Police and army search teams without a heavy disposal vehicle need a small tracked bomb disposal robot. One person lifts it out of a car boot and sends it to a suspect object. The operator stays out of sight and works only from pictures: the way ahead, the way back and the grip itself. The robot carries a gripping arm, which picks objects off the ground and brings them back. If power or radio fails, the arm must not drop what it holds. It works outdoors in rain, on kerbs, ramps and rough ground. The battery is changed on site without tools.

It must work with the teams' control sets, which transmit on 2.4 GHz and receive video on 5.8 GHz.

The maker builds special equipment in small lots. It has machining, sheet-metal, welding, assembly and electronics shops, and regular suppliers of castings, mouldings, printed parts, gears, rubber, composites, coatings, drives and cable looms.

| Target or limit | Value |
|---|---|
| Yearly volume | 40 |
| Stowed length x width x height | at most 650 x 560 x 400 mm |
| Mass with battery | at most 25 kg |
| Load in the gripper, arm stretched out | 3.6 kg |
| Load on the deck | 67 N |
| Speed on level ground | at least 1.2 m/s |
| Slope to climb, and to stand on with the controls released (arm stowed, no load) | 30 degrees |
| Ground clearance | at least 50 mm |
| Pick-up from the ground, ahead of the tracks | at least 400 mm |
| Gripper opening at the tips | at least 100 mm |
| Running time, mixed use | 1 hour |

**Design reasoning**

## What the load does to a 25 kg machine

The arm sets most of the sizes. A pick-up point 400 mm ahead of the tracks, with the shoulder set back for balance, leads to a 324 mm upper arm and a grip 386 mm beyond the elbow. Stretched out, 3.6 kg asks 35.3 N x 0.709 m = 25 N m of the shoulder. The arm's own weight adds an estimated 10. The elbow sees 35.3 N x 0.386 m = 13.6 N m, plus about 3.

Tipping is the other case. About the front wheels' contact, load and arm pull with some 28 N m. Without ballast the other 18.4 kg, centred about 175 mm behind, hold with 32, and the robot would stand only on level ground. So the drum of each rear wheel holds a 1 kg steel ring; the two add 2 x 9.81 x 0.35 = 6.9 N m to the 32. Glue would not grip the acetal, so three M5 screws through the drum's floor hold the ring, and the outer disc shuts it in. With the arm off its rest, a tilt sensor on the control board stops the robot driving on or reaching further out before a slope tips it, at an angle still to be worked out for full reach, as the elbow has no encoder.

## Two tracks that also aim the arm

A turntable under the arm would need another gearmotor, a bearing for 35 N m of tilt and a cable passage. The tracks already turn the robot on the spot, so I leave it out; whether the coarser aim suffices is to be tried on pick-ups.

Each track has its own 100 W gearmotor. With its encoder it is 171 mm long, and the hull is 290 mm wide inside, so two cannot lie end to end. One drives the left track at the nose, the other the right track at the tail. A 20:26 spur pair brings 210 rpm down to about 160. At the belt's 87.75 mm radius that is 1.47 m/s.

On 30 degrees, 23.5 kg asks 23.5 x 9.81 x 0.5 x 0.08775 / 2 = 5.1 N m a side, against 5.5 rated; at the 25 kg limit it is 5.4. The belts' drag comes on top, and for such climbs the drive has 20 at peak. The driver holds the encoders' positions when the stick is released or the radio is lost.

Belt lugs run in eleven pockets in each wheel's rim. Drums and outer discs are milled from acetal, since 160 of each a year do not justify a mould. The idlers slide 5 mm each way, pushed by jack bolts, to tension the belts.

## A welded hull with the arm on its lid

The hull is 3 mm 5052 sheet, laser-cut, bent and welded. It needs no tooling and gives 62 mm under the floor. The lid is screwed metal to metal onto a 4.8 mm frame by sixteen M3 screws, with an O-ring inside them. A 6.35 mm plate spreads the shoulder's load over the lid.

## A shoulder that holds without power

A planetary drive alone would need a brake to hold the load when power fails. I use a worm instead: module 2, 24:1, with a 5.2 degree lead. The 50 W gearmotor hangs under the deck and drives the worm through three spur gears. Its 4.3 N m x 24 x 29/27 gives 44 N m at 40% efficiency, and the axis is rated at 40. Worm and spur gears are case-hardened 16MnCr5; the bought wheel is aluminium bronze. A shim sets the worm's two angular contact bearings.

## Keeping the elbow's drive off the elbow

A gearmotor at the elbow would sit 324 mm out, where each kilogram costs the shoulder 3.2 N m of the 5 it has spare. A 0.43 kg linear actuator lies behind the upper arm instead and works through a rocker and a bowed link. This linkage gives 180 degrees from a 100 mm stroke.

The price is a changing lever: 14.7 mm stretched out, 44 at most and 12.5 folded. At 1400 N the shortest gives 17.5 N m, or 16.8 rated after pin friction. The load asks about 16.5. The actuator's screw locks itself.

The arm plates are 7.94 mm 6061, milled with pockets. The forearm hangs under one 7075 flat bar.

## Endless roll without a slip ring

A grip motor in the hand would need a slip ring, or a limit on roll. Both wrist motors therefore stay in the forearm. One rolls a hollow spindle; the other turns a nut that moves a push rod through it. The rod pulls a rack between the two toothed fingers, and a needle bearing lets the rack roll while the rod does not.

Five N m at each finger needs 2 x 5 / 0.016 = 625 N in the rod. Held 70 mm from the pivots, the load is squeezed with 71 N a side, so 3.6 kg needs a friction coefficient of 0.25 at the rubber pads. The rod's shoulder meets its guide at full opening, which keeps that stall off the wrist's bearings.

## A camera mast that must fold

Upright, the mast camera's clamp reaches 431 mm, above the stowed limit. The post therefore hinges near the deck, and a sleeve slides down over the hinge to make it rigid. With its knob loosened the sleeve lifts 32 mm and the mast folds forward. A servo pans the head on a ball bearing that carries the weight; a second servo tilts the camera by chain. Fixed cameras look back from the tail and along the gripper.

## Power and cables

The 25.6 V, 3.2 Ah pack slides in behind a hatch with one captive knurled screw. A groove lets it enter one way only. A 50 A fuse and a contactor feed the tracks, and the power switch cuts every drive.

The arm's harness leaves a sealed socket on the deck, follows the right arm plate and loops round the elbow. The actuator, wrist motors, servos and arm and mast cameras have their own plugs, so each comes off without cutting a lead.

## Building and repairing it

The hull is welded and anodised first. Drives, axles, wheels and belts follow, then the closed electronics box. The lid is built up with the shoulder, plugged in while held above the hull, and screwed down. Arm, mast, battery and hatch come last. To renew the worm wheel, a drift through a plugged hole pushes the worm out, and the shaft follows behind a screwed cap.

## Against the brief

- **Volume, 40 a year:** met in method, as no piece needs its own mould or die; not costed.
- **Stowed size:** met, about 560 x 508 x 330 mm with arm and mast folded.
- **Mass:** to be weighed, at an estimated 23.5 kg with the rear wheels' rings, which leaves 1.5 for brakes and cables. My own budget of 20.4 kg is overrun by 3.1.
- **3.6 kg stretched out:** the shoulder has 40 N m for about 35, the elbow 1400 N x 14.7 mm = 20.6 before pin friction for 16.5, but only 16.8 folded flat. That folded margin and the narrow tipping margin are to be tested.
- **Holding without power:** worm and screws should lock; to be tested under vibration. The wrist's roll has no lock, so an object held off centre may turn, but stays gripped; unless the teams, still to be asked, allow that, the roll motor needs a brake.
- **67 N on the deck:** met; even freely supported over the 254 mm wide window, the 3 mm lid sags 0.014 x 67 x 254² / 180,000 = 0.34 mm, at some 15 MPa of the 160 at which it yields.
- **Speed:** met, 1.47 m/s with the arm on its rest.
- **30 degree slope:** met for torque by the 20 N m peak; grip is to be tested, and so is how long the motors can climb, or stand on position hold, before they overheat. Holding there without power is missed: switched off, the robot rolls, because it has no brakes. A blown fuse on a ramp could send it back at the team, so before release each track motor needs a spring-applied brake that holds the robot on this slope. Room for the right one has to be worked out, as its motor ends 2.5 mm from the battery's hood; the model does not yet have these brakes. With the arm off its rest the controller keeps the robot to a crawl, at a speed to be set in the tipping test, or a sudden stop could tip it with its load.
- **Ground clearance:** met, 62 mm.
- **Pick-up ahead of the tracks:** met, about 480 mm.
- **Gripper opening:** met, about 130 mm at the tips.
- **One hour:** to be tested. It allows 3.2 A on average; both tracks at full rated torque take 11 A and empty the pack in 17 minutes.
- **Battery change without tools and the three views:** met.
- **Control sets:** the bands match; protocol and video format have yet to be agreed with the teams, and the range measured.
- **Lifting by one person:** to be tried; the only handle is on the tail, and the nose may need another.
- **Kerbs and rough ground:** to be tested. The front axles are 94 mm up; kerbs of that height or more would need a raised track nose.
- **Rain:** to be tested, once the tilt servo, both wrist motors, the elbow's actuator, the cameras and the charge gauge, which lie in the open and are not specified as sealed, have covers or sealed types.

Two more weak spots remain. Of the arm's axes only the shoulder has an encoder, so the operator judges the others by camera. And if the arm is lowered to its rest with the elbow less than half folded, the rocker can touch the deck first; the elbow must be folded before stowing. An elbow sensor, not yet in the model, has to let the controller enforce that.

design.py (build123d, millimetres) builds the pieces and their assembly, and ends with product, the parts list, where each made piece names the folder of its shop programs. Its other words: bodies: what moves as one, the first standing still; joins: how the copies of a body hold; joints: a tree, each at 0 in the pose drawn; stops: copies that meet at the end of a range; loops: pins that close a linkage; couples: gears, screws, belts and cables; cables: drawn only; order: each copy with the way it comes from, and how far; show: about six seconds of the product at work; carries: the load of its use; yearly: how many are made in a year; spec: the ratings, loads, sizes and flows of such a product; drives: what moves each axis; tools: tool points with their payload. Part 1 of 5:

FILE: design.py
"""Man-portable tracked bomb disposal robot: skid-steered base, four-axis arm and a folding pan and tilt camera mast.
The nose points to -x, the left track lies at -y."""

import math
from collections import namedtuple
from functools import cache

from build123d import *


# ---- Stock and screws
THIN, SHEET, PLATE, THICK = 1.52, 3.04, 4.76, 6.35
BEND_R = 4
GASKET, FOAM_T, WASHER = 1, 1.5, (5.3, 10, 1)  # the hatch's foam, squeezed and free; ISO 7089 M5
CLINCH_HOLE = 6.4  # M5 self-clinching nuts
LEAD_IN = 0.4
PLAY = 0.05  # running fits: off the shaft
PRESS, HUB_PRESS = 0.03, 0.05  # press fits, on the shaft: bushes, pins and squares; the rocker's hub and the worm wheel
DOWEL_FIT = 0.02  # off the reamed hole
SEAT_FIT, SLIP_FIT, JOURNAL_FIT = 0.02, 0.02, 0.01  # N7 seats that grip a seal or ring, H7 seats into which a bearing slides, k5 journals
BOND = 0.03  # seats with retaining compound: off the shaft
PITCH = {3: 0.5, 4: 0.7, 5: 0.8, 6: 1.0, 8: 1.25, 12: 1.0, 15: 1.0, 16: 1.5}
CLEAR = {3: 3.4, 4: 4.5, 5: 5.5, 6: 6.6}
SUNK_HEAD = 2.24
PANEL_THREAD, PANEL_HOLE = 16, 16.3  # M16 x 1.5 glands and panel parts
BEARINGS = {"7001": (12, 17.3, 28, 8), "6002": (15, 20.4, 32, 9), "6803": (17, 19.9, 26, 5), "6805": (25, 28.8, 37, 7), "6901": (12, 15.8, 24, 6)}
SCREW_WASHER, BIG_WASHER = (6.4, 18, 1.6), (6.6, 22, 2)  # M6, ISO 7093 and ISO 7094
WIDE_WASHER = (5.3, 15, 1.2)  # M5, ISO 7093
TIE_W, TIE_T = 3.6, 1  # cable ties

# ---- Tracks
WHEELBASE, TRACK_Y, BELT_W = 350, 203, 102
WHEEL_R, BELT_T, CLEAT_H = 85.75, 4, 4.25
AXLE_Z = WHEEL_R + BELT_T + CLEAT_H
BELT_R = WHEEL_R + BELT_T / 2
BELT_LENGTH = 2 * WHEELBASE + math.tau * BELT_R
CLEATS, CLEAT_W, CLEAT_SWEEP, FIRST_CLEAT = 17, 9, 36, 45
LUGS, LUG_H, LUG_FOOT, LUG_TIP, LUG_W, FIRST_LUG = 25, 11, 14, 4, 22, 13
SPLICE_AT, SPLICE_W, SPLICE_HOOKS = 460, 20, 10
DISC_T, WHEEL_GAP = 12.7, 25.4
WHEEL_W = 2 * DISC_T + WHEEL_GAP
WHEEL_Y = TRACK_Y - WHEEL_W / 2
WINDOWS, WINDOW_D, WINDOW_R = 6, 37, 55
SLOTS, SLOT_R, SLOT_W, SLOT_ANGLE = 3, 25, 11, 52
POCKETS, POCKET_FLOOR, POCKET_MOUTH = 11, (79, 5.5), 18  # for the belt's lugs: the centre and radius of a pocket's floor, and its width at the rim
RIM_SCREW_R, DRUM_BORE, RIM_BOSS = 80, 142, (8, 6.35)
HUB_D, HUB_SCREW_R, HUB_BORE = 38, 13, 12
BALLAST = (116, 141.4, 25)  # the rear wheels' rings of 1 kg: bore, outside and width; slack in the drum, as acetal shrinks more in the cold

# ---- Hull
HULL_X, HULL_Y, HULL_LOW, HULL_TOP = 226, 148, 62, 165
BEVEL, NOSE_BEVEL, CHIN = 26, 28, 22
INSIDE_Y, FLOOR_Z = HULL_Y - SHEET, HULL_LOW + SHEET
SEAM_X, STRIP_W, STRIP_T = -157, 16, 2.28
FRAME_Z = HULL_TOP - SHEET
FRAME_FRONT, FRAME_REAR, FRAME_WINDOW = -175, 198.7, (-140, 182, 127)
FRAME_BEVEL = 2.5  # the groove for the weld along each wall
LID_Z = FRAME_Z
CORD_D, GROOVE_W, GROOVE_DEPTH, GROOVE_OUT = 2.62, 3.175, 2.05, 3.3  # the lid's O-ring, squeezed 22%; the groove's middle from the window
DECK_Z = LID_Z + SHEET
LID_FRONT, LID_REAR, LID_Y = SEAM_X + 0.5, 197, INSIDE_Y - 1.5
LID_SCREW_X, LID_SCREW_Y = (-148, 190), 136
LID_SCREWS = [(LID_SCREW_X[0] + k * (LID_SCREW_X[1] - LID_SCREW_X[0]) / 4, s * LID_SCREW_Y) for s in (-1, 1) for k in range(5)] + [
    (x, k * LID_SCREW_Y / 2) for x in LID_SCREW_X for k in (-1, 0, 1)]  # flush and black
ANTENNA_AT, GLAND_AT = (-107, 86), (124, -79)  # the gland stands clear of the folded mast
REST_X, REST_T, REST_HALF, REST_TOP, REST_NOTCH, REST_FLOOR, REST_SCREW_Y = 138, 12.7, 27, 216.5, 13, 169, 20

# ---- Rear wall, battery and electronics
BATTERY_Y, BATTERY_SIDE, BATTERY_L, BATTERY_END = -87, 58, 172, 226  # 2 x 2 x 2 cells 26650 take 52.4 x 52.4 x 130.4; links, board, contacts, finger pocket and walls take the rest
BATTERY_KEY_Y, BATTERY_GROOVE, KEY_PLAY = 3, (5, 3), 0.5  # off centre, so that the pack enters one way only
HOOD_W, HOOD_FRONT, HOOD_REAR = 60, 36, 221
HOOD_TOP = FLOOR_Z + HOOD_W + THIN
SOCKET_L, SOCKET_PITCH = 12, 28
SOCKET_X = BATTERY_END - BATTERY_L - SOCKET_L / 2
PORT_W, PORT_H = 62, 62
HATCH_Y, HATCH_Z = (-124, -34), (HULL_LOW, 134)
HATCH_X = HULL_X + GASKET
HATCH_MID = sum(HATCH_Z) / 2
HINGE_AT, HINGE_H, HINGE_PITCH, HINGE_LEAF = (HATCH_X + SHEET + 3, -125.5), 44, 28, 12.5
LATCH_Y, KNOB_L, RETAINER_HOLE, LATCH_TURNS = -44, 10, 8, 7
PANEL_Z, REAR_CAMERA_Y, SWITCH_Y, FUSE_Y = 84, 0, 45, 85
REAR_CAMERA_L, SWITCH_L = 19, 38  # behind the wall's face; the fuse holder is as long as the switch
HANDLE_Y, HANDLE_Z, HANDLE_PITCH, HANDLE_SLIDE, HANDLE_CAP = 55, 116, 120, 18, (34, 27, 6)
MAIN_FUSE_AT, MAIN_FUSE_SIZE, CONTACTOR_AT, CONTACTOR_SIZE, FOOTING_PITCH = (124, -26), (20, 50, 18), (124, 26), (30, 30, 26), 20
BOX_AT, BOX_SIZE, BOX_WALL, BOX_BOSS = (-22, 12), (160, 120, 48), 2.5, 7
BOX_SCREWS = [(x, y) for x in (-74, 74) for y in (-54, 54)]
BOX_PORT_Z, PORT_STUB, PLUG_L = 36, 8, 26
BOX_PORTS = {"mast": (270, -50), "right track": (270, 12), "control": (0, -32), "rear camera": (0, 0), "antenna": (0, 32),  # the way that the wall faces, and the place along it
             "supply": (90, 56), "arm": (90, -8), "shoulder": (90, -50), "left track": (180, 32)}
BOARD_AT, BOARD_SIZE, BOARD_T = (-33, 0), (74, 100), 1.6
BOARD_SCREWS = [(x, y) for x in (-33, 33) for y in (-46, 46)]
BOARD_PLUGS = {"supply": (31, -33), "track signal": (31, -14), "rear camera": (31, 9.5), "transmitter": (31, 22.5), "receiver": (31, 35.5),
               "mast": (-31, -21), "shoulder": (-31, 0), "encoder": (-31, 16), "arm": (8, 2)}
DRIVER_AT, DRIVER_SIZE = (40, -14), (59, 75, 22)
DRIVER_SCREWS = [(x, y) for x in (-25, 25) for y in (-33, 33)]
RADIO_SIZE, RADIO_AT = (26, 22, 12), [(23, 40), (53, 40)]

# ---- Connectors on the arm and the mast
COUPLER = (28, 9, 7)  # a mated in-line pair: length, height, width
SMALL_THREAD, SMALL_HOLE, SMALL_FLANGE, SMALL_SOCKET_L, SMALL_PLUG = 8, 8.2, 2, 9, (16, 9.5)  # M8 x 1 sensor connectors; the angle plug's reach and height

# ---- Track drives
DRIVE_MODULE, DRIVE_PINION, DRIVE_GEAR, DRIVE_FACE = 1.5, 20, 26, 12
DRIVE_CENTRES = DRIVE_MODULE * (DRIVE_PINION + DRIVE_GEAR) / 2
CASE_Y, CASE_BACK, CASE_PILOT = 118, 10, 44
CASE_T = INSIDE_Y - CASE_Y
CASE_TOP, CASE_RIM = 23, 3.5  # over the motor's axis: the flat top leaves 5.7 under the deck frame for a weld's bead
TRACK_MOTOR_L, ENCODER_L, GEARHEAD_L = 171, 10, 65
AXLE_FLOAT = 0.4  # end play: the inner seats are deeper than the stack needs, by more than its tolerance of 0.25
IDLER_T, IDLER_TRAVEL, IDLER_PILOT, IDLER_FLANGE_D, IDLER_BODY_D = 14, 5, 32, 80, 40  # the flange covers the slots at both ends of the travel
IDLER_SCREWS = [(20, -19), (20, 19), (-20, 19), (-20, -19)]
JACK_LUG, JACK_X, JACK_HEIGHT, JACK_L = (24, 20, 7.94), -50, 12, 50  # the lug's size and its face from the idler; the bolt's height over the wall, and its length
CASE_SCREWS = [(29, -15), (29, 15), (-29, 15), (-29, -15)]
GEARHEAD_D, GEARHEAD_PILOT, GEARHEAD_CIRCLE, GEARHEAD_SHAFT = 52, 32, 40, 12  # 52 mm planetary gearhead face
INNER_BEARING_Y, IDLER_BEARING_Y, GEAR_Y, COLLAR_Y, OUTER_BEARING_Y = 121.5, 135, 129, 141, 158
GEAR_BORE, HOUSING_D, HOUSING_FLANGE, HOUSING_L, SEAL = 14, 84, 5, 28, (15, 26, 7)
HUB_Y = WHEEL_Y + DISC_T
AXLE_END = WHEEL_Y + WHEEL_W - 0.4
HUB_KEY, GEAR_KEY = (4, 20, 2.5), (5, 10, 3)  # DIN 6885: width, length, depth in the shaft

# ---- Shoulder
SHOULDER_X, SHOULDER_Z, SHOULDER_ANGLE, SHOULDER_RANGE = -73, 227, 101, (1, 201)
PLATE_Z = DECK_Z + THICK
ARM_PLATE = [(-125, -28), (82, -52), (82, 28), (-125, 28)]
PLATE_SCREWS, COVER_SCREWS = [(-113, -22.5), (-113, 22.5), (-41, -29), (-41, 22.5)], [(74, -42), (74, 20)]
COVER_X, COVER_Y, HARNESS_AT, HARNESS_HOLE = (42, 80), (-47, 26), (58, 17), 12.3
DECK_THREAD, DECK_STACK, DECK_SOCKET_L, DECK_FLANGE, DECK_PLUG = 12, 2 * SHEET + THICK, 18, 2.5, (20, 9.5, 140)  # M12 x 1; the plug's reach, height and heading
GAUGE_AT, GAUGE_SIZE = (32, -18), (15, 40, 3.5)
BLOCK_HALF, BLOCK_W, BLOCK_TOP, BLOCK_BEVEL, BLOCK_BORE = 29, 33, 29, 9, 53
BLOCK_LOW = PLATE_Z - SHOULDER_Z
BLOCK_SCREWS = [(x, y) for x in (-12, 20) for y in (-11.5, 11.5)]
GREASE_PLUGS = (-12, 12)
WORM_MODULE, WORM_D, WORM_L, WORM_NECK, WHEEL_TEETH, WHEEL_FACE, WHEEL_D = 2, 22, 24, 16, 24, 18, 52.4
WORM_LEAD, WHEEL_PITCH_R = math.pi * WORM_MODULE, WORM_MODULE * WHEEL_TEETH / 2
WORM_DROP = WORM_D / 2 + WHEEL_PITCH_R
WORM_SHIM = (20, 27.9, 0.5)  # DIN 988, chosen at assembly to take up the bearings' end play
WORM_REAR, WORM_FRONT = -25, BLOCK_HALF - WORM_SHIM[2] - BEARINGS["7001"][3]
TRANSFER_MODULE, TRANSFER_TEETH, IDLER_TEETH, PINION_TEETH, TRANSFER_FACE, TRANSFER_Z = 1, 29, 28, 27, 8, 36
IDLER_SPIGOT, IDLER_JOURNAL, IDLER_HEAD = 11, 16, (19, 1.5)
TRANSFER_BORE, PINION_SEAT = (10, 4), (8, 3)  # diameter, and the flat's distance from the axis
IDLER_DROP = TRANSFER_MODULE * (TRANSFER_TEETH + IDLER_TEETH) / 2
MOTOR_DROP = IDLER_DROP + TRANSFER_MODULE * (IDLER_TEETH + PINION_TEETH) / 2
HANGER_W, HANGER_SCREW = 30, (12.5, 14.5)
GEAR_COVER_T, GEAR_COVER_R, GEAR_COVER_RISE, GEAR_COVER_BOSS = 14, 17.3, 8, (18, 1.5)
DRIVE_SLOT = (-120, -97, 31)
SHOULDER_MOTOR, SHOULDER_MOTOR_L = (36, 22, 28), 132  # 36 mm planetary gearhead face: body, pilot, screw circle
JOURNAL_D, SQUARE, SQUARE_R, WHEEL_KEY = 20, 14.5, 1.7, (6, 16, 3.5)
CAP_BORE, CAP_T, CAP_IN, BUSH_FLANGE = 24, 2.5, 10.5, 1
CAP_SCREW_R, CAP_SCREW_ANGLES = 30.5, (45, 135, -40)

# ---- Upper arm, in its own plane: x from the shoulder toward the elbow, y toward its front
ARM_GAP, ARM_T, ARM_FRONT, ARM_BACK = 35.2, 7.94, 13, 14
BEND, KNEE, ELBOW = (265, 0), (267, 2), (323, 24)  # the plates' crank, the rocker's pivot and the elbow
ELBOW_ANGLE, ELBOW_RANGE = 114.5, (-4, 176)
ARM_RIBS, RIB_W, RIB_SLANT, POCKET_DEPTH = (60, 111, 162, 213), 4, -7, 3.5
ANCHOR_D, ANCHOR_LUG_R, ANCHOR_BLEND, ANCHOR_SPACER_D = 8, 7, 7, 12
ACTUATOR_PIN, ROCKER_LINK, ROCKER_ROD, ROCKER_SPREAD = (55, -23), 73, 63, 24
HORN, LINK_L, LINK_BOW, LINK_T = (-28, 36), 83, 8, 7.94
LINK_SLOT = (10, 6)
FORK_GAP, FORK_W, EYE_R, SLEEVE_D, PIVOT_D = 9, 20, 8, 8, 10
ROCKER_HUB_D = 14
ARM_TIES, HARNESS_D = (130, 254), 8
HARNESS_RUN = (4, -ARM_GAP / 2 - ARM_T - HARNESS_D / 2)  # y and z of the harness along the right plate

# ---- Forearm: x from the elbow toward the gripper, y toward the rail
AXIS_Y, RAIL_Y, RAIL_W, RAIL_T, RAIL_START = 18, 43, 19.05, 9.525, -4
ELBOW_R, ELBOW_FRONT, ELBOW_BUSH, ELBOW_SCREWS = 12, 32, 14, (6, 24)
CLIP_AT, CLIP_W, CLIP_T, CLIP_REACH = (15, 36), 10, 1, 10.5  # the P-clip that holds the harness
PLUG_TIE_X, RAIL_TIE_X, BRANCH_D = 62, 182, 4
RAIL_RUN = (RAIL_Y + RAIL_T / 2, (RAIL_W + BRANCH_D) / 2)  # y and z of the harness along the rail
MOTOR_COUPLERS = [(RAIL_Y - COUPLER[1] / 2, (k - 1.5) * COUPLER[2] - 0.5) for k in range(2)]  # under the rail, beside the grip motor
CAMERA_COUPLER = (RAIL_RUN[0], (RAIL_W + COUPLER[2]) / 2)
MOTOR_FACE, MOTOR_PLATE_T, BULKHEAD_D, FLANGE_D = 118, 4, 54, 49.6
WRIST_MODULE, ROLL_GEARS, GRIP_GEARS, MOTOR_LINE = 0.5, (22, 44), (17, 38), -25  # teeth of pinion and gear
ROLL_CENTRES, GRIP_CENTRES = (WRIST_MODULE * sum(gears) / 2 for gears in (ROLL_GEARS, GRIP_GEARS))
ADAPTER_END, WALL_Z, BULKHEAD_END = 16, (24, 28), 42  # from the motors' face; up to the first, the bulkhead follows the gearheads' outline
ADAPTER_WAIST, ADAPTER_SCREW_R, TUBE_REGISTER = 21.5, 17, (38, 2)
NUT_WASHER = (11, 17, 1.2)  # DIN 988 support rings, hardened
GRIP_TEETH_Z, ROLL_TEETH_Z = (16.2, WALL_Z[0] - NUT_WASHER[2] - 0.1), (33, 40)
BULKHEAD_SCREW_R, BULKHEAD_SCREW_ANGLES, BULKHEAD_RAIL_SCREWS = 22, (25, 105, 205, 285), (22, 34)
GEARBOX_DOWEL, GEARBOX_DOWEL_ANGLE, WRIST_PLUGS_AT = (3, 8), 62, [(25, 21), (180, 34)]  # a plug's angle and place, for each gear room
Gearmotor = namedtuple("Gearmotor", "can_d head_d head_l screw_pitch")
ROLL_UNIT, GRIP_UNIT = Gearmotor(22, 26, 33, 20), Gearmotor(30, 34, 23, 26)
WRIST_MOTOR_L, WRIST_MOTOR_PILOT, WRIST_MOTOR_SHAFT = 80, 10, (5, 2)  # the shaft's diameter, and its flat's distance from the axis
FLANGE_T, TUBE_D, NOSE_D, FRONT_PLATE_X, FRONT_PLATE_T, NOSE_END = 5, 38, 36, 222, 7.94, 244
NOSE_PLUG_X, NOSE_PLUG_ANGLE = 234.5, 135
SPINDLE_SHOULDER, SPINDLE_END, SPINDLE_NOSE_D, SPINDLE_FLATS, SPINDLE_FLAT_L = MOTOR_FACE + BULKHEAD_END + 0.5, 261, 17, 16, 6.5
COLLAR_D, COLLAR_END, NECK_D, NECK_END, TONGUE_END, SET_SCREW_X = 48, 270, 32, 285, 298, 254.5
SKIRT_D, SKIRT_END, COLLAR_GROOVE = 40, 250, (6.35, 2)  # the groove round the neck: width and depth
THRUST_BEARING = (20, 35, 4)  # needle cage between two washers
GRIP_CAMERA_X, RAIL_END_PITCH, FRONT_PLATE_R = 205, 10, 22
GRIP_CAMERA_D, GRIP_CAMERA_SPAN, GRIP_CAMERA_Z, GRIP_CAMERA_FOOT = 8.5, (9, 27), 4.75, 2  # its barrel, from its screw and over the rail
FINGER_X, FINGER_Y, FINGER_T, JAW_GAP, PALM_SCREWS = 316, 21, 14.3, 14.8, (292, 11.2)
PALM_RECESS = 1
FINGER_TIP, FINGER_CROOK, FINGER_KNEE, FINGER_ROOT_R = (83.5, -6.5), (36, 0), (40, 13), 14
PAD = (45, 13, 2)
RACK_MODULE, SECTOR_TEETH, RACK_TEETH, RACK_BACKLASH = 2, 16, 3, 0.16
SECTOR_R, RACK_PITCH = RACK_MODULE * SECTOR_TEETH / 2, math.pi * RACK_MODULE
GRIP_RANGE, GRIP_MID = (-8.5, 38), 15
ROD_D, ROD_SHANK, ROD_SQUARE, ROD_NECK = 8, 7.94, 5.5, 4
ROD_TAIL, ROD_THREAD_L, ROD_STOP, NECK_THREAD_L = MOTOR_FACE + 4, 24, MOTOR_FACE + 30, 6.5
NUT_PILOT, NUT_HUB, NUT_START, NUT_END = NUT_WASHER[0], 16, 0.5, WALL_Z[0] - 0.2
GUIDE_D, GUIDE_BORE, GUIDE_L, GUIDE_FLANGE = 11.5, 8.4, 10, (18, 14, 2)  # the flange's diameter, flats and thickness
RACK_D, RACK_TAIL, BARREL_END, RACK_FLAT_START = 16.9, 264, 274, 296
SWIVEL_THREAD, SWIVEL_CAP_T, SWIVEL_PLAY, SWIVEL_PIN_R = 15, 4, 0.2, 5.3  # M15 x 1
SWIVEL_BEARING, SWIVEL_NUT = (4.05, 13.9, 4), (9.8, 7, 4.5)  # AXK 0414 with two washers; the nut's flange, flats and height
RACK_X = FINGER_X - math.radians(GRIP_MID) * SECTOR_R

# ---- Camera mast
MAST_AT, FOOT_D, FOOT_SCREW_PITCH, MAST_H, MAST_KNOB_H = (166, -120), 36, 20, 90, 56  # heights over the deck
FOOT_BASE_H, FOOT_NECK_D, FOOT_NECK_H, LANYARD_GROOVE = 14, 33, 30, (31, 2)
FOLD_Z, POST_D, TONGUE_W, FOLD_PIN_SIZE = 45, 26, 12, (6, 24)  # the hinge inside the sleeve
MAST_LIFT, SLEEVE_END_T, LIFT_GROOVE = 32, 8, (5.2, 3.5)  # the groove's width and depth
PAN_BOX, PAN_WALL, PAN_BOX_H, PAN_TIES = (44.45, 63.5), 3.175, 49.5, [(x, y) for x in (-15, 15) for y in (-24, 24)]
SERVO_CASE, SERVO_OFFSET, SERVO_TAB_T, SERVO_TOP, HORN_TOP, HORN_SCREW_R = (40, 20), 10, 2.5, 8, 12.5, 7  # standard-size servo
PAN_ROOF_T, PAN_GAP = 21, 1.5
SERVO_SCREWS = [(x, y) for x in (-24, 24) for y in (-5, 5)]
HEAD_HALF, HEAD_X, UPRIGHT_W, UPRIGHT_PITCH = 34.6, (-18, 42), 20, 10  # leaves the camera 1 mm of end play, more than its stack of plates can take up
TILT_SERVO_AT, TILT_RANGE = (23, 17.5), (-68, 32)
CHAIN_PITCH, ROLLER_D, SERVO_SPROCKET, TILT_SPROCKET, SPROCKET_T, SPROCKET_Y = 6.35, 3.3, 13, 16, 2.66, 28.2  # ANSI 25 chain
CHAIN_LINKS, CHAIN_SLACK = 32, 0.1
CHAIN_SPANS = CHAIN_LINKS - (SERVO_SPROCKET + TILT_SPROCKET) / 2
CHAIN_CENTRES = CHAIN_PITCH / 4 * (CHAIN_SPANS + math.sqrt(CHAIN_SPANS ** 2 - 2 * ((TILT_SPROCKET - SERVO_SPROCKET) / math.pi) ** 2)) - CHAIN_SLACK
TILT_Z = TILT_SERVO_AT[1] + math.sqrt(CHAIN_CENTRES ** 2 - TILT_SERVO_AT[0] ** 2)
CAMERA_D, CAMERA_X, RING_R, RING_W, RING_LUG, RING_SCREW_Z, RING_PEG, RING_SLIT = 44, (-32, 43), 25.5, 18, 8, 27.5, 6, 2


# ======== Modelling helpers

Hole = namedtuple("Hole", "place kind d depth")
HOLE_TABLE = []  # every hole that has been drawn, as the shop's hole table
UP, DOWN = (Align.CENTER, Align.CENTER, Align.MIN), (Align.CENTER, Align.CENTER, Align.MAX)
FLIP = Rot(180, 0, 0)


def polar(r, angle, centre=(0, 0)):
    return (centre[0] + r * math.cos(math.radians(angle)), centre[1] + r * math.sin(math.radians(angle)))


def heading(a, b):
    return math.degrees(math.atan2(b[1] - a[1], b[0] - a[0]))


def ring_of(r, count, start=0, centre=(0, 0)):
    return [polar(r, start + 360 * k / count, centre) for k in range(count)]


def facing(point, z_dir, x_dir=None):
    return Location(Plane(point, x_dir=x_dir, z_dir=z_dir))


def on_top(points, z):
    return [Pos(x, y, z) for x, y in points]


def underneath(points, z=0):
    return [Pos(x, y, z) * FLIP for x, y in points]


def joined(runs):
    """A face from points and three-point arcs, joined by straight lines."""
    edges = []
    for run, following in zip(runs, runs[1:] + runs[:1]):
        if len(run) == 3:
            edges.append(Edge.make_three_point_arc(*run))
        if math.dist(run[-1], following[0]) > 1e-6:
            edges.append(Edge.make_line(run[-1], following[0]))
    face = Face(Wire(edges))
    return face if face.normal_at().Z > 0 else -face


def outline(corners):
    """A polygon of corners (x, y) or (x, y, fillet radius)."""
    runs = []
    for before, corner, after in zip(corners[-1:] + corners[:-1], corners, corners[1:] + corners[:1]):
        r = corner[2] if len(corner) > 2 else 0
        into, turn = heading(before, corner), (heading(corner, after) - heading(before, corner) + 180) % 360 - 180
        start, side = polar(-r * math.tan(math.radians(abs(turn) / 2)), into, corner), math.copysign(90, turn)
        centre = polar(r, into + side, start)
        runs.append([polar(r, into - side + turn * k / 2, centre) for k in range(3)] if r else [corner[:2]])
    return joined(runs)


def rectangle(x0, x1, y0, y1, r=0):
    return outline([(x0, y0, r), (x1, y0, r), (x1, y1, r), (x0, y1, r)])


def wrapped(circles):
    """The outline of a band drawn anticlockwise round circles (x, y, r); a negative radius is a hollow."""
    normals = [heading(a, b) - math.degrees(math.acos((a[2] - b[2]) / math.dist(a[:2], b[:2]))) for a, b in zip(circles, circles[1:] + circles[:1])]
    runs = []
    for circle, start, end in zip(circles, normals[-1:] + normals[:-1], normals):
        sweep = (end - start) % 360 if circle[2] > 0 else -((start - end) % 360)
        runs.append([polar(circle[2], start + sweep * k / 2, circle) for k in range(3)] if circle[2] else [circle[:2]])
    return joined(runs)


def folded(line, t, r):
    """The section of a sheet whose outside follows the line, turning left at each bend."""
    ways = [heading(a, b) for a, b in zip(line, line[1:])]
    turns = [(a, (b - a) % 360) for a, b in zip(ways[:1] + ways, ways + ways[-1:])]
    inside = [polar(t / math.cos(math.radians(turn / 2)), way + turn / 2 + 90, p) for p, (way, turn) in zip(line, turns)]
    return outline([line[0], *[(*p, r + t) for p in line[1:-1]], line[-1], inside[-1], *[(*p, r) for p in inside[-2:0:-1]], inside[0]])


def gear_outline(module, teeth, backlash):
    """Involute teeth of 20 degrees, the first on +x."""
    pitch_r, pressure = module * teeth / 2, math.radians(20)
    base, root, tip = pitch_r * math.cos(pressure), pitch_r - 1.25 * module, pitch_r + module

    def half(r):
        roll = math.acos(min(base / r, 1))
        return math.degrees((math.pi * module / 2 - backlash) / (2 * pitch_r) + math.tan(pressure) - pressure - math.tan(roll) + roll)

    flank, runs = [max(base, root), (max(base, root) + tip) / 2, tip], []
    for middle in (360 * k / teeth for k in range(teeth)):
        runs += [[polar(root, middle - half(root))], [polar(r, middle - half(r)) for r in flank],
                 [polar(r, middle + half(r)) for r in flank[::-1]], [polar(root, middle + half(root))]]
    return joined(runs)


def d_section(d, flat):
    """A round section with a flat on +y."""
    x = math.sqrt(d * d / 4 - flat * flat)
    return joined([[(-x, flat), (0, -d / 2), (x, flat)]])


def stepped(steps, bore=()):
    """The half section of a turned piece: steps and bore are (diameter, from, to); each proud corner is chamfered, and a gap between steps is a taper."""
    def side(rows, way):
        points = []
        for k, (d, start, end) in enumerate(rows):
            drops = [way * (d - rows[n][0]) / 2 if 0 <= n < len(rows) else 1 for n in (k - 1, k + 1)]
            a, b = (min(LEAD_IN, drop / 2) if drop > 0.2 and d else 0 for drop in drops)
            points += [(d / 2 - way * a, start), (d / 2, start + a)] if a else [(d / 2, start)]
            points += [(d / 2, end - b), (d / 2 - way * b, end)] if b else [(d / 2, end)]
        return points

    return side(steps, 1) + side(bore or [(0, steps[0][1], steps[-1][2])], -1)[::-1]


def turn(section):
    revolve(Plane.XZ * outline(section), Axis.Z)


def slab(face, start, end, mode=Mode.ADD, plane=Plane.XY):
    extrude(plane.offset(start) * face, end - start, dir=plane.z_dir, mode=mode)


def bore(places, d, depth):
    with Locations(*places):
        Cylinder(d / 2, depth, align=DOWN, mode=Mode.SUBTRACT)


def cone(places, d, depth):
    with Locations(*places):
        Cone(d / 2 - depth, d / 2, depth, align=DOWN, mode=Mode.SUBTRACT)


def listed(places, kind, d, depth):
    HOLE_TABLE.extend(Hole(place, kind, d, depth) for place in places)
    bore(places, d, depth)


def drilled(places, d, depth):
    listed(places, "drilled", d, depth)


def counterbored(places, d, depth):
    listed(places, "counterbored", d, depth)


def countersunk(places, m, depth):
    listed(places, "countersunk", CLEAR[m], depth)
    cone(places, SUNK_HEAD * m, (SUNK_HEAD * m - CLEAR[m]) / 2)


def tapped(places, m, depth, blind=False):
    listed(places, "blind thread" if blind else "thread", m, depth)
    if blind:
        bore(places, m - PITCH[m], depth + 2 * PITCH[m])


def seat(places, d, depth):
    """An H7 hole with its lead-in."""
    listed(places, "seat", d, depth)
    cone(places, d + 2 * LEAD_IN, LEAD_IN)


def keyway(bore_d, key, start, end):
    slab(rectangle(0, bore_d / 2 + key[0] - key[2] + 0.3, -key[0] / 2, key[0] / 2), start, end, Mode.SUBTRACT)


def key_outline(key):
    reach = (key[1] - key[0]) / 2
    return wrapped([(-reach, 0, key[0] / 2), (reach, 0, key[0] / 2)])


def key_place(shaft_d, key, z):
    """The floor of a keyseat on the +x side of a shaft."""
    return facing((shaft_d / 2 - key[2], 0, z), (1, 0, 0), (0, 0, 1))


def turned(section):
    with BuildPart() as part:
        turn(section)
    return part.part


# ======== Hull

SECTION = Plane.XZ  # sketches of the robot's side view: x along, y up, z to the left
PAN_LINE = [(SEAM_X, HULL_TOP), (NOSE_BEVEL - HULL_X, HULL_TOP), (-HULL_X, HULL_TOP - BEVEL), (-HULL_X, HULL_LOW + CHIN), (CHIN - HULL_X, HULL_LOW), (HULL_X - SHEET, HULL_LOW)]
TAIL_LINE = [(HULL_X, HULL_LOW), (HULL_X, HULL_TOP - BEVEL), (HULL_X - BEVEL, HULL_TOP)]
HOOD_LINE = [(HOOD_W / 2 + THIN, FLOOR_Z), (HOOD_W / 2 + THIN, HOOD_TOP), (-HOOD_W / 2 - THIN, HOOD_TOP), (-HOOD_W / 2 - THIN, FLOOR_Z)]
FOOTING_SCREWS = [(0, s * FOOTING_PITCH / 2) for s in (-1, 1)]
FLOOR_SCREWS = underneath([(at[0] + x, at[1] + y) for at, screws in ((BOX_AT, BOX_SCREWS), (MAIN_FUSE_AT, FOOTING_SCREWS), (CONTACTOR_AT, FOOTING_SCREWS)) for x, y in screws], HULL_LOW)
SOCKET_SCREWS = on_top([(SOCKET_X, s * SOCKET_PITCH / 2) for s in (-1, 1)], HOOD_TOP)
REST_SCREWS = [(REST_X, s * REST_SCREW_Y) for s in (-1, 1)]
FOOT_SCREWS = [(s * FOOT_SCREW_PITCH / 2, 0) for s in (-1, 1)]


def on_tail(points, x=HULL_X):
    return [facing((x, y, z), (1, 0, 0), (0, 1, 0)) for y, z in points]


def hinge_screws(side):
    return [(HINGE_AT[1] + side * HINGE_LEAF, HATCH_MID + s * HINGE_PITCH / 2) for s in (-1, 1)]


HANDLE_SCREWS = [(HANDLE_Y + s * HANDLE_PITCH / 2, HANDLE_Z) for s in (-1, 1)]
CLINCH_NUTS = [(LATCH_Y, HATCH_MID), *HANDLE_SCREWS]
PANEL_PARTS = on_tail([(y, PANEL_Z) for y in (REAR_CAMERA_Y, SWITCH_Y, FUSE_Y)])


def battery_port():
    return rectangle(BATTERY_Y - PORT_W / 2, BATTERY_Y + PORT_W / 2, FLOOR_Z, FLOOR_Z + PORT_H, 2)


def keyed_port():
    """A tab reaches down into the battery's groove."""
    y, half, low = BATTERY_Y + BATTERY_KEY_Y, BATTERY_GROOVE[0] / 2 - KEY_PLAY, FLOOR_Z + BATTERY_SIDE - BATTERY_GROOVE[1] + KEY_PLAY
    return (battery_port() - rectangle(y - half, y + half, low, HULL_TOP, 1)).face()


def make_hull_pan():
    """Faceted nose and floor in one sheet."""
    with BuildPart() as pan:
        slab(folded(PAN_LINE, SHEET, BEND_R), -INSIDE_Y, INSIDE_Y, plane=SECTION)
        countersunk(FLOOR_SCREWS, 3, SHEET)
    return pan.part


def make_hull_tail():
    with BuildPart() as tail:
        slab(folded(TAIL_LINE, SHEET, BEND_R), -INSIDE_Y, INSIDE_Y, plane=SECTION)
        slab(keyed_port(), HULL_X - SHEET, HULL_X, Mode.SUBTRACT, Plane.YZ)
        drilled(PANEL_PARTS, PANEL_HOLE, SHEET)
        tapped(on_tail(hinge_screws(-1)), 3, SHEET)
        listed(on_tail(CLINCH_NUTS), "seat", CLINCH_HOLE, SHEET)
    return tail.part


def hull_side(drive_x):
    """A side wall: round holes for the drive, slots in which the idler slides to tension the belt."""
    corners = [(*p, BEND_R + SHEET) for p in PAN_LINE[1:5]] + [TAIL_LINE[0], (*TAIL_LINE[1], BEND_R + SHEET), TAIL_LINE[2]]
    with BuildPart() as side:
        with BuildSketch():
            add(outline(corners))
            with Locations((-drive_x, AXLE_Z)):
                SlotCenterToCenter(2 * IDLER_TRAVEL, IDLER_PILOT + 0.3, mode=Mode.SUBTRACT)
                with Locations(*IDLER_SCREWS):
                    SlotCenterToCenter(2 * IDLER_TRAVEL, CLEAR[5], mode=Mode.SUBTRACT)
        extrude(amount=SHEET)
        drilled([Pos(drive_x, AXLE_Z, SHEET)], CASE_PILOT + 0.3, SHEET)
        drilled(on_top([(drive_x + x, AXLE_Z + y) for x, y in CASE_SCREWS], SHEET), CLEAR[5], SHEET)
    return side.part


def make_left_side():
    return hull_side(-WHEELBASE / 2)


def make_right_side():
    return hull_side(WHEELBASE / 2)


def make_jack_lug():
    """Welded to the side wall, for the bolt that pushes the idler out and backs it up."""
    wide, high, thick = JACK_LUG
    with BuildPart() as lug:
        slab(outline([(-wide / 2, 0), (wide / 2, 0), (wide / 2, high, 7), (-wide / 2, high, 7)]), 0, thick)
        tapped([Pos(0, JACK_HEIGHT, thick)], 6, thick)
    return lug.part


def deck_window(out=0):
    return rectangle(FRAME_WINDOW[0] - out, FRAME_WINDOW[1] + out, -FRAME_WINDOW[2] - out, FRAME_WINDOW[2] + out, 3 + out)


def make_deck_frame():
    """The lid, which carries the arm, is screwed down metal to metal; its O-ring lies inside the screws.
    The welds to the walls lie in the bevels, and are dressed flush before anodising; those to the nose and tail lie underneath."""
    with BuildPart() as frame:
        slab(rectangle(FRAME_FRONT, FRAME_REAR, -INSIDE_Y, INSIDE_Y), 0, PLATE)
        chamfer(frame.edges().filter_by(Axis.X).group_by(Axis.Z)[-1], FRAME_BEVEL)
        slab(deck_window(), 0, PLATE, Mode.SUBTRACT)
        slab(deck_window(GROOVE_OUT + GROOVE_W / 2) - deck_window(GROOVE_OUT - GROOVE_W / 2), PLATE - GROOVE_DEPTH, PLATE, Mode.SUBTRACT)
        tapped(on_top(LID_SCREWS, PLATE), 3, PLATE)
    return frame.part


def make_splash_strip():
    with BuildPart() as strip:
        slab(rectangle(SEAM_X - STRIP_W, SEAM_X, -INSIDE_Y, INSIDE_Y, 1), 0, STRIP_T)
    return strip.part


def drive_slot():
    return rectangle(DRIVE_SLOT[0], DRIVE_SLOT[1], -DRIVE_SLOT[2] / 2, DRIVE_SLOT[2] / 2, 0.5)


def make_lid():
    with BuildPart() as lid:
        slab(rectangle(LID_FRONT, LID_REAR, -LID_Y, LID_Y, 3), 0, SHEET)
        slab(drive_slot(), 0, SHEET, Mode.SUBTRACT)
        countersunk(on_top(LID_SCREWS, SHEET), 3, SHEET)
        drilled(on_top(PLATE_SCREWS + COVER_SCREWS + REST_SCREWS, SHEET), CLEAR[4], SHEET)
        drilled(on_top([(MAST_AT[0] + x, MAST_AT[1]) for x, _ in FOOT_SCREWS], SHEET), CLEAR[5], SHEET)
        drilled(on_top([ANTENNA_AT, GLAND_AT], SHEET), PANEL_HOLE, SHEET)
        drilled(on_top([HARNESS_AT], SHEET), HARNESS_HOLE, SHEET)
    return lid.part


def make_battery_hood():
    with BuildPart() as hood:
        slab(folded(HOOD_LINE, THIN, THIN), HOOD_FRONT, HOOD_REAR, plane=Plane.YZ)
        drilled(SOCKET_SCREWS, CLEAR[3], THIN)
    return hood.part


def make_hatch():
    with BuildPart() as hatch:
        slab(rectangle(*HATCH_Y, *HATCH_Z, 5), 0, SHEET)
        tapped(on_top(hinge_screws(1), SHEET), 3, SHEET)
        listed([Pos(LATCH_Y, HATCH_MID, SHEET)], "seat", RETAINER_HOLE, SHEET)
    return hatch.part


def make_hatch_gasket():
    """Closed-cell foam; a washer under the knob stops its squeeze at a third."""
    with BuildPart() as gasket:
        slab(rectangle(*HATCH_Y, *HATCH_Z, 5), 0, FOAM_T)
        slab(battery_port(), 0, FOAM_T, Mode.SUBTRACT)
        drilled([Pos(LATCH_Y, HATCH_MID, FOAM_T)], WASHER[1] + 0.5, FOAM_T)
    return gasket.part


def make_arm_rest():
    """A cradle: the upper arm's plates lie on its posts, the actuator between them."""
    top, floor = REST_TOP - DECK_Z, REST_FLOOR - DECK_Z
    with BuildPart() as rest:
        slab(outline([(-REST_HALF, 0), (REST_HALF, 0), (REST_HALF, top, 2), (REST_NOTCH, top, 2), (REST_NOTCH, floor, 7),
                      (-REST_NOTCH, floor, 7), (-REST_NOTCH, top, 2), (-REST_HALF, top, 2)]), 0, REST_T)
        tapped([facing((y, 0, REST_T / 2), (0, -1, 0)) for _, y in REST_SCREWS], 4, 11, blind=True)
    return rest.part


# ======== Tracks, wheels and their drives. Axle pieces have z outward from the robot's middle and y up.

def on_belt(s, height, across=0):
    """The point s along the belt from the middle of its top run, toward the nose, and height above the wheels' rims."""
    s, run, half = (s + WHEELBASE / 2) % BELT_LENGTH, WHEELBASE, BELT_LENGTH / 2
    side, s = (1, s) if s < half else (-1, s - half)
    x, y = polar(WHEEL_R + height, 90 + math.degrees(max(s - run, 0) / BELT_R), (run / 2 - min(s, run), 0))
    return Vector(side * x, side * y, across)


def belt_rib(stations, foot, tip, low, high):
    """A rib across the belt through stations (s, across)."""
    corners = [(-foot / 2, low), (foot / 2, low), (tip / 2, high), (-tip / 2, high)]
    return Solid.make_loft([Wire.make_polygon([on_belt(s + ds, h, z) for ds, h in corners]) for s, z in stations], ruled=True)


def make_track():
    """Two-ply conveyor belt with chevron cleats outside, drive lugs inside and a laced splice."""
    cleats = [FIRST_CLEAT + k * BELT_LENGTH / CLEATS for k in range(CLEATS)]
    lugs = [FIRST_LUG + k * BELT_LENGTH / LUGS for k in range(LUGS)]
    hook = BELT_W / SPLICE_HOOKS
    with BuildPart() as track:
        with BuildSketch():
            SlotCenterToCenter(WHEELBASE, 2 * (WHEEL_R + BELT_T))
            SlotCenterToCenter(WHEELBASE, 2 * WHEEL_R, mode=Mode.SUBTRACT)
        extrude(amount=BELT_W / 2, both=True)
        add([belt_rib([(s - CLEAT_SWEEP * abs(k) / 2, k * (BELT_W / 4 - 0.1)) for k in range(-2, 3)], CLEAT_W + 1, CLEAT_W - 1, BELT_T - 1, BELT_T + CLEAT_H) for s in cleats])
        add([belt_rib([(s, -LUG_W / 2), (s, LUG_W / 2)], LUG_FOOT, LUG_TIP, 1, -LUG_H) for s in lugs])
        add([belt_rib([(SPLICE_AT, (k + e) * hook - BELT_W / 2) for e in (0.15, 0.85)], SPLICE_W, SPLICE_W - 3, BELT_T - 1, BELT_T + 1.5) for k in range(SPLICE_HOOKS)])
    return track.part


RIM_SCREWS = ring_of(RIM_SCREW_R, POCKETS)
HUB_SCREWS = ring_of(HUB_SCREW_R, SLOTS, 60)
BALLAST_SCREWS = ring_of((BALLAST[0] + BALLAST[1]) / 4, 3, 30)  # between the windows
RIM_HEAD, HUB_HEAD = (6, 3.2), (9, 5.5)
DRUM_W = DISC_T + WHEEL_GAP


def disc_outline():
    with BuildSketch() as disc:
        Circle(WHEEL_R)
        with PolarLocations(WINDOW_R, WINDOWS):
            Circle(WINDOW_D / 2, mode=Mode.SUBTRACT)
        for k in range(SLOTS):
            SlotArc(Edge.make_three_point_arc(*[polar(SLOT_R, 360 * k / SLOTS + e * SLOT_ANGLE / 2) for e in (-1, 0, 1)]), SLOT_W, mode=Mode.SUBTRACT)
    return disc.sketch


def make_outer_disc():
    """Closes the drum and its pockets."""
    with BuildPart() as disc:
        slab(disc_outline(), 0, DISC_T)
        drilled([Pos(0, 0, DISC_T)], HUB_BORE + 0.2, DISC_T)
        drilled(on_top(RIM_SCREWS, DISC_T), CLEAR[3], DISC_T)
        counterbored(on_top(RIM_SCREWS, DISC_T), *RIM_HEAD)
        counterbored(underneath(RIM_SCREWS), *RIM_BOSS)
    return disc.part


def lug_pocket():
    """On +x. Its flanks slope, so that a lug rolls in and out."""
    return wrapped([(POCKET_FLOOR[0], 0, POCKET_FLOOR[1]), (WHEEL_R, -POCKET_MOUTH / 2, 0), (WHEEL_R, POCKET_MOUTH / 2, 0)])


def make_wheel_drum():
    """A deep cup. The belt's lugs lie in the pockets of its rim; a boss on each land between them locates the outer disc and takes a screw."""
    with BuildPart() as drum:
        slab(disc_outline(), 0, DISC_T)
        with BuildSketch(Plane.XY.offset(DISC_T)):
            Circle(WHEEL_R)
            Circle(DRUM_BORE / 2, mode=Mode.SUBTRACT)
            add([Rot(0, 0, 360 * (k + 0.5) / POCKETS) * lug_pocket() for k in range(POCKETS)], mode=Mode.SUBTRACT)
        extrude(amount=WHEEL_GAP)
        with Locations(*on_top(RIM_SCREWS, DRUM_W)):
            Cylinder(RIM_BOSS[0] / 2 - 0.15, RIM_BOSS[1], align=UP)
        tapped(on_top(RIM_SCREWS, DRUM_W + RIM_BOSS[1]), 3, 8.5, blind=True)
        drilled([FLIP], SEAL[0] + 0.5, DISC_T)
        drilled(underneath(HUB_SCREWS), CLEAR[5], DISC_T)
        counterbored(underneath(HUB_SCREWS), *HUB_HEAD)
    return drum.part


def make_rear_drum():
    """The same drum, with holes for the screws that hold its ballast."""
    with BuildPart() as drum:
        add(make_wheel_drum())
        drilled(underneath(BALLAST_SCREWS), CLEAR[5], DISC_T)
        counterbored(underneath(BALLAST_SCREWS), *HUB_HEAD)
    return drum.part


WHEEL_HUB = stepped([(HUB_D, 0, WHEEL_GAP)], [(HUB_BORE, 0, WHEEL_GAP)])


def make_wheel_hub():
    with BuildPart() as hub:
        turn(WHEEL_HUB)
        keyway(HUB_BORE, HUB_KEY, 0, WHEEL_GAP)
        tapped(underneath(HUB_SCREWS), 5, 11, blind=True)
    return hub.part


WHEEL_RING = stepped([(BALLAST[1], 0, BALLAST[2])], [(BALLAST[0], 0, BALLAST[2])])


def make_wheel_ring():
    """Ballast against tipping, screwed to the floor of a rear wheel's drum; the outer disc shuts it in."""
    with BuildPart() as ring:
        turn(WHEEL_RING)
        tapped(underneath(BALLAST_SCREWS), 5, 11, blind=True)
    return ring.part


AXLE_OUTBOARD = [(19, COLLAR_Y + 1, OUTER_BEARING_Y), (SEAL[0] + JOURNAL_FIT, OUTER_BEARING_Y, HUB_Y), (HUB_BORE - 0.02, HUB_Y, AXLE_END)]
DRIVE_AXLE = stepped([(12 + JOURNAL_FIT, INNER_BEARING_Y + 0.2, INNER_BEARING_Y + 6), (GEAR_BORE - BOND, INNER_BEARING_Y + 6, COLLAR_Y), (19, COLLAR_Y, OUTER_BEARING_Y), *AXLE_OUTBOARD[1:]])
IDLER_AXLE = stepped([(12 + JOURNAL_FIT, IDLER_BEARING_Y + 0.2, COLLAR_Y), (15.5, COLLAR_Y, COLLAR_Y + 1), *AXLE_OUTBOARD])
HUB_KEY_AT = key_place(HUB_BORE, HUB_KEY, HUB_Y + WHEEL_GAP / 2)
GEAR_KEY_AT = key_place(GEAR_BORE, GEAR_KEY, GEAR_Y + DRIVE_FACE / 2)


def axle(section, keyseats):
    """Stainless; the seal runs on a hardened and ground land."""
    with BuildPart() as shaft:
        turn(section)
        for place, key in keyseats:
            slab(key_outline(key), 0, key[0], Mode.SUBTRACT, Plane(place))
        tapped([Pos(0, 0, AXLE_END)], 6, 10, blind=True)
    return shaft.part


def make_drive_axle():
    return axle(DRIVE_AXLE, [(HUB_KEY_AT, HUB_KEY), (GEAR_KEY_AT, GEAR_KEY)])


def make_idler_axle():
    return axle(IDLER_AXLE, [(HUB_KEY_AT, HUB_KEY)])


OUTER_SEAT_END = OUTER_BEARING_Y + BEARINGS["6002"][3] - HULL_Y
OUTER_SEAT_D, SEAL_SEAT = BEARINGS["6002"][2] + SLIP_FIT, (SEAL[1] - SEAT_FIT, OUTER_SEAT_END, HOUSING_L)
AXLE_HOUSING = stepped([(CASE_PILOT - PLAY, -6, 0), (HOUSING_D, 0, HOUSING_FLANGE), (42, HOUSING_FLANGE, HOUSING_L)], [(OUTER_SEAT_D, -6, OUTER_SEAT_END), SEAL_SEAT])
IDLER_HOUSING = stepped([(IDLER_FLANGE_D, 0, HOUSING_FLANGE), (IDLER_BODY_D, HOUSING_FLANGE, HOUSING_L)], [(OUTER_SEAT_D, 0, OUTER_SEAT_END), SEAL_SEAT])


def housing(section, screws):
    """Its flange is cut level with the floor."""
    with BuildPart() as part:
        turn(section)
        slab(rectangle(-HOUSING_D, HOUSING_D, -HOUSING_D, HULL_LOW - AXLE_Z), 0, HOUSING_FLANGE, Mode.SUBTRACT)
        drilled(on_top(screws, HOUSING_FLANGE), CLEAR[5], HOUSING_FLANGE)
    return part.part


def make_axle_housing():
    return housing(AXLE_HOUSING, CASE_SCREWS)

def make_idler_housing():
    """A key reaches its screws through the wheel's curved slots."""
    return housing(IDLER_HOUSING, IDLER_SCREWS)


GEARHEAD_SCREWS = ring_of(GEARHEAD_CIRCLE / 2, 4, 45, (0, DRIVE_CENTRES))
GEARHEAD_HEAD = (9, 5.5)


def make_gear_case():
    """Holds the track motor and the axle's inner bearing; the hull wall closes it."""
    lugs, top, floor = [(x, y, 6) for x, y in CASE_SCREWS], DRIVE_CENTRES + CASE_TOP, INNER_BEARING_Y - CASE_Y - AXLE_FLOAT
    with BuildPart() as case:
        slab(wrapped([(0, 0, 26), *lugs[:2], (0, DRIVE_CENTRES, 28), *lugs[2:]]), 0, CASE_T)
        slab(rectangle(-30, 30, top, top + 10), 0, CASE_T, Mode.SUBTRACT)
        with BuildSketch(Plane.XY.offset(CASE_BACK)) as room:
            Circle(CASE_PILOT / 2)
            with Locations((0, DRIVE_CENTRES)):
                Circle(25)
            add(rectangle(-30, 30, top - CASE_RIM, top + 10), mode=Mode.SUBTRACT)
            fillet(room.vertices().group_by(Axis.Y)[-1], 6.5)
        extrude(amount=CASE_T - CASE_BACK, mode=Mode.SUBTRACT)
        seat([Pos(0, 0, CASE_BACK)], BEARINGS["6901"][2] + SLIP_FIT, CASE_BACK - floor)
        counterbored([Pos(0, 0, floor)], 19, 1)
        drilled([Pos(0, DRIVE_CENTRES, CASE_BACK)], 17, CASE_BACK)
        seat(underneath([(0, DRIVE_CENTRES)]), GEARHEAD_PILOT, 3.2)
        drilled(on_top(GEARHEAD_SCREWS, CASE_BACK), CLEAR[5], CASE_BACK)
        counterbored(on_top(GEARHEAD_SCREWS, CASE_BACK), *GEARHEAD_HEAD)
        tapped(on_top(CASE_SCREWS, CASE_T), 5, 10, blind=True)
    return case.part


def make_idler_block():
    """Its boss slides in the wall's slot, and centres the housing outside."""
    floor, top = IDLER_BEARING_Y - INSIDE_Y + IDLER_T - AXLE_FLOAT, IDLER_T + SHEET + 3
    with BuildPart() as block:
        slab(wrapped([(x, y, 5.5) for x, y in IDLER_SCREWS]), 0, IDLER_T)
        Cylinder((IDLER_PILOT - PLAY) / 2, top, align=UP)
        seat([Pos(0, 0, top)], BEARINGS["6901"][2] + SLIP_FIT, top - floor)
        counterbored([Pos(0, 0, floor)], 19, 1)
        tapped(on_top(IDLER_SCREWS, IDLER_T), 5, IDLER_T)
    return block.part


DRIVE_BACKLASH = 0.08


def drive_wheel(teeth, bore_d, key):
    with BuildPart() as gear:
        slab(gear_outline(DRIVE_MODULE, teeth, DRIVE_BACKLASH), 0, DRIVE_FACE)
        seat([Pos(0, 0, DRIVE_FACE)], bore_d, DRIVE_FACE)
        keyway(bore_d, key, 0, DRIVE_FACE)
    return gear.part


def make_drive_gear():
    return drive_wheel(DRIVE_GEAR, GEAR_BORE, GEAR_KEY)


def make_drive_pinion():
    return drive_wheel(DRIVE_PINION, GEARHEAD_SHAFT, HUB_KEY)


# ======== Shoulder. The block lies in the side view about the shoulder's axis; worm pieces have z toward the nose and y up.

WORM_AXIS = facing((0, -WORM_DROP, 0), (-1, 0, 0), (0, 0, 1))
HANGER_SCREWS = [(s * HANGER_SCREW[0], e * HANGER_SCREW[1]) for e in (-1, 1) for s in (-1, 1)]
SHOULDER_MOTOR_SCREWS = ring_of(SHOULDER_MOTOR[2] / 2, 4, 45, (0, -MOTOR_DROP))
PLATE_BLOCK_SCREWS = underneath([(SHOULDER_X + x, y) for x, y in BLOCK_SCREWS])
CAP_SEAT, CAP_SCREWS = BLOCK_W / 2 - CAP_T, [polar(CAP_SCREW_R, a) for a in CAP_SCREW_ANGLES]
DRIFT_HOLE = WORM_AXIS * Pos(0, 0, -BLOCK_HALF) * FLIP
GREASE_PLUG_PLACES = [facing((x, BLOCK_TOP, 0), (0, 1, 0)) for x in GREASE_PLUGS]


def make_arm_plate():
    with BuildPart() as plate:
        slab(outline([(*p, 5) for p in ARM_PLATE]), 0, THICK)
        slab(drive_slot(), 0, THICK, Mode.SUBTRACT)
        countersunk(PLATE_BLOCK_SCREWS, 4, THICK)
        drilled(on_top(PLATE_SCREWS + COVER_SCREWS, THICK), CLEAR[4], THICK)
        drilled(on_top([HARNESS_AT], THICK), HARNESS_HOLE, THICK)
    return plate.part


def make_harness_cover():
    with BuildPart() as cover:
        slab(rectangle(*COVER_X, *COVER_Y, 4), 0, SHEET)
        drilled(on_top(COVER_SCREWS, SHEET), CLEAR[4], SHEET)
        drilled(on_top([HARNESS_AT], SHEET), HARNESS_HOLE, SHEET)
    return cover.part


def block_outline():
    shoulder = BLOCK_TOP - BLOCK_BEVEL
    return outline([(-BLOCK_HALF, BLOCK_LOW), (BLOCK_HALF, BLOCK_LOW), (BLOCK_HALF, shoulder), (BLOCK_HALF - BLOCK_BEVEL, BLOCK_TOP),
                    (BLOCK_BEVEL - BLOCK_HALF, BLOCK_TOP), (-BLOCK_HALF, shoulder)])


def cap_field():
    """What the cap covers of the block's right side: its lower edge rises over the hanger's screws and the worm's bearings."""
    return outline([(-40, -0.5), (-11.5, -BLOCK_HALF, 8), (12, -BLOCK_HALF, 8), (46, -19), (46, 40), (-40, 40)])


def make_shoulder_block():
    """To renew the wheel: a drift through the plugged hole in the rear wall pushes the worm out, then cap and shaft come out to the right."""
    with BuildPart() as block:
        slab(block_outline(), -BLOCK_W / 2, BLOCK_W / 2)
        slab(Pos(0, -0.1) * cap_field(), -BLOCK_W / 2, -CAP_SEAT, Mode.SUBTRACT)
        listed(underneath([(0, 0)], -CAP_SEAT), "seat", BLOCK_BORE, CAP_SEAT + CAP_IN)
        seat(underneath([(0, 0)], CAP_IN), CAP_BORE, BLOCK_W / 2 - CAP_IN)
        tapped(underneath(CAP_SCREWS, -CAP_SEAT), 3, 6.5, blind=True)
        seat([WORM_AXIS * Pos(0, 0, BLOCK_HALF)], BEARINGS["7001"][2] + SLIP_FIT, BLOCK_HALF - WORM_REAR)
        counterbored([WORM_AXIS * Pos(0, 0, WORM_REAR)], 22, 0.7)
        tapped([WORM_AXIS * p for p in on_top(HANGER_SCREWS, BLOCK_HALF)], 3, 7, blind=True)
        tapped([facing((x, BLOCK_LOW, y), (0, -1, 0)) for x, y in BLOCK_SCREWS], 4, 7, blind=True)
        tapped(GREASE_PLUG_PLACES, 4, 7)
        tapped([DRIFT_HOLE], 4, BLOCK_HALF + WORM_REAR)
    return block.part


def make_shoulder_cap():
    """Its spigot slides into the block, and carries the right bush."""
    with BuildPart() as cap:
        slab((block_outline() & cap_field()).face(), -BLOCK_W / 2, -CAP_SEAT)
        with Locations((0, 0, -CAP_SEAT)):
            Cylinder((BLOCK_BORE - PLAY) / 2, CAP_SEAT - CAP_IN, align=UP)
        seat([Pos(0, 0, -CAP_IN)], CAP_BORE, BLOCK_W / 2 - CAP_IN)
        countersunk(underneath(CAP_SCREWS, -BLOCK_W / 2), 3, CAP_T)
    return cap.part


WORM_JOURNAL, FLANK = BEARINGS["7001"][0] + JOURNAL_FIT, math.tan(math.radians(20))
WORM_SLIP_JOURNAL = BEARINGS["7001"][0] - JOURNAL_FIT  # g5: the rear journal slides into its bearing
WORM_JOURNALS = [(WORM_REAR + 0.5, WORM_REAR + BEARINGS["7001"][3]), (WORM_FRONT, TRANSFER_Z)]
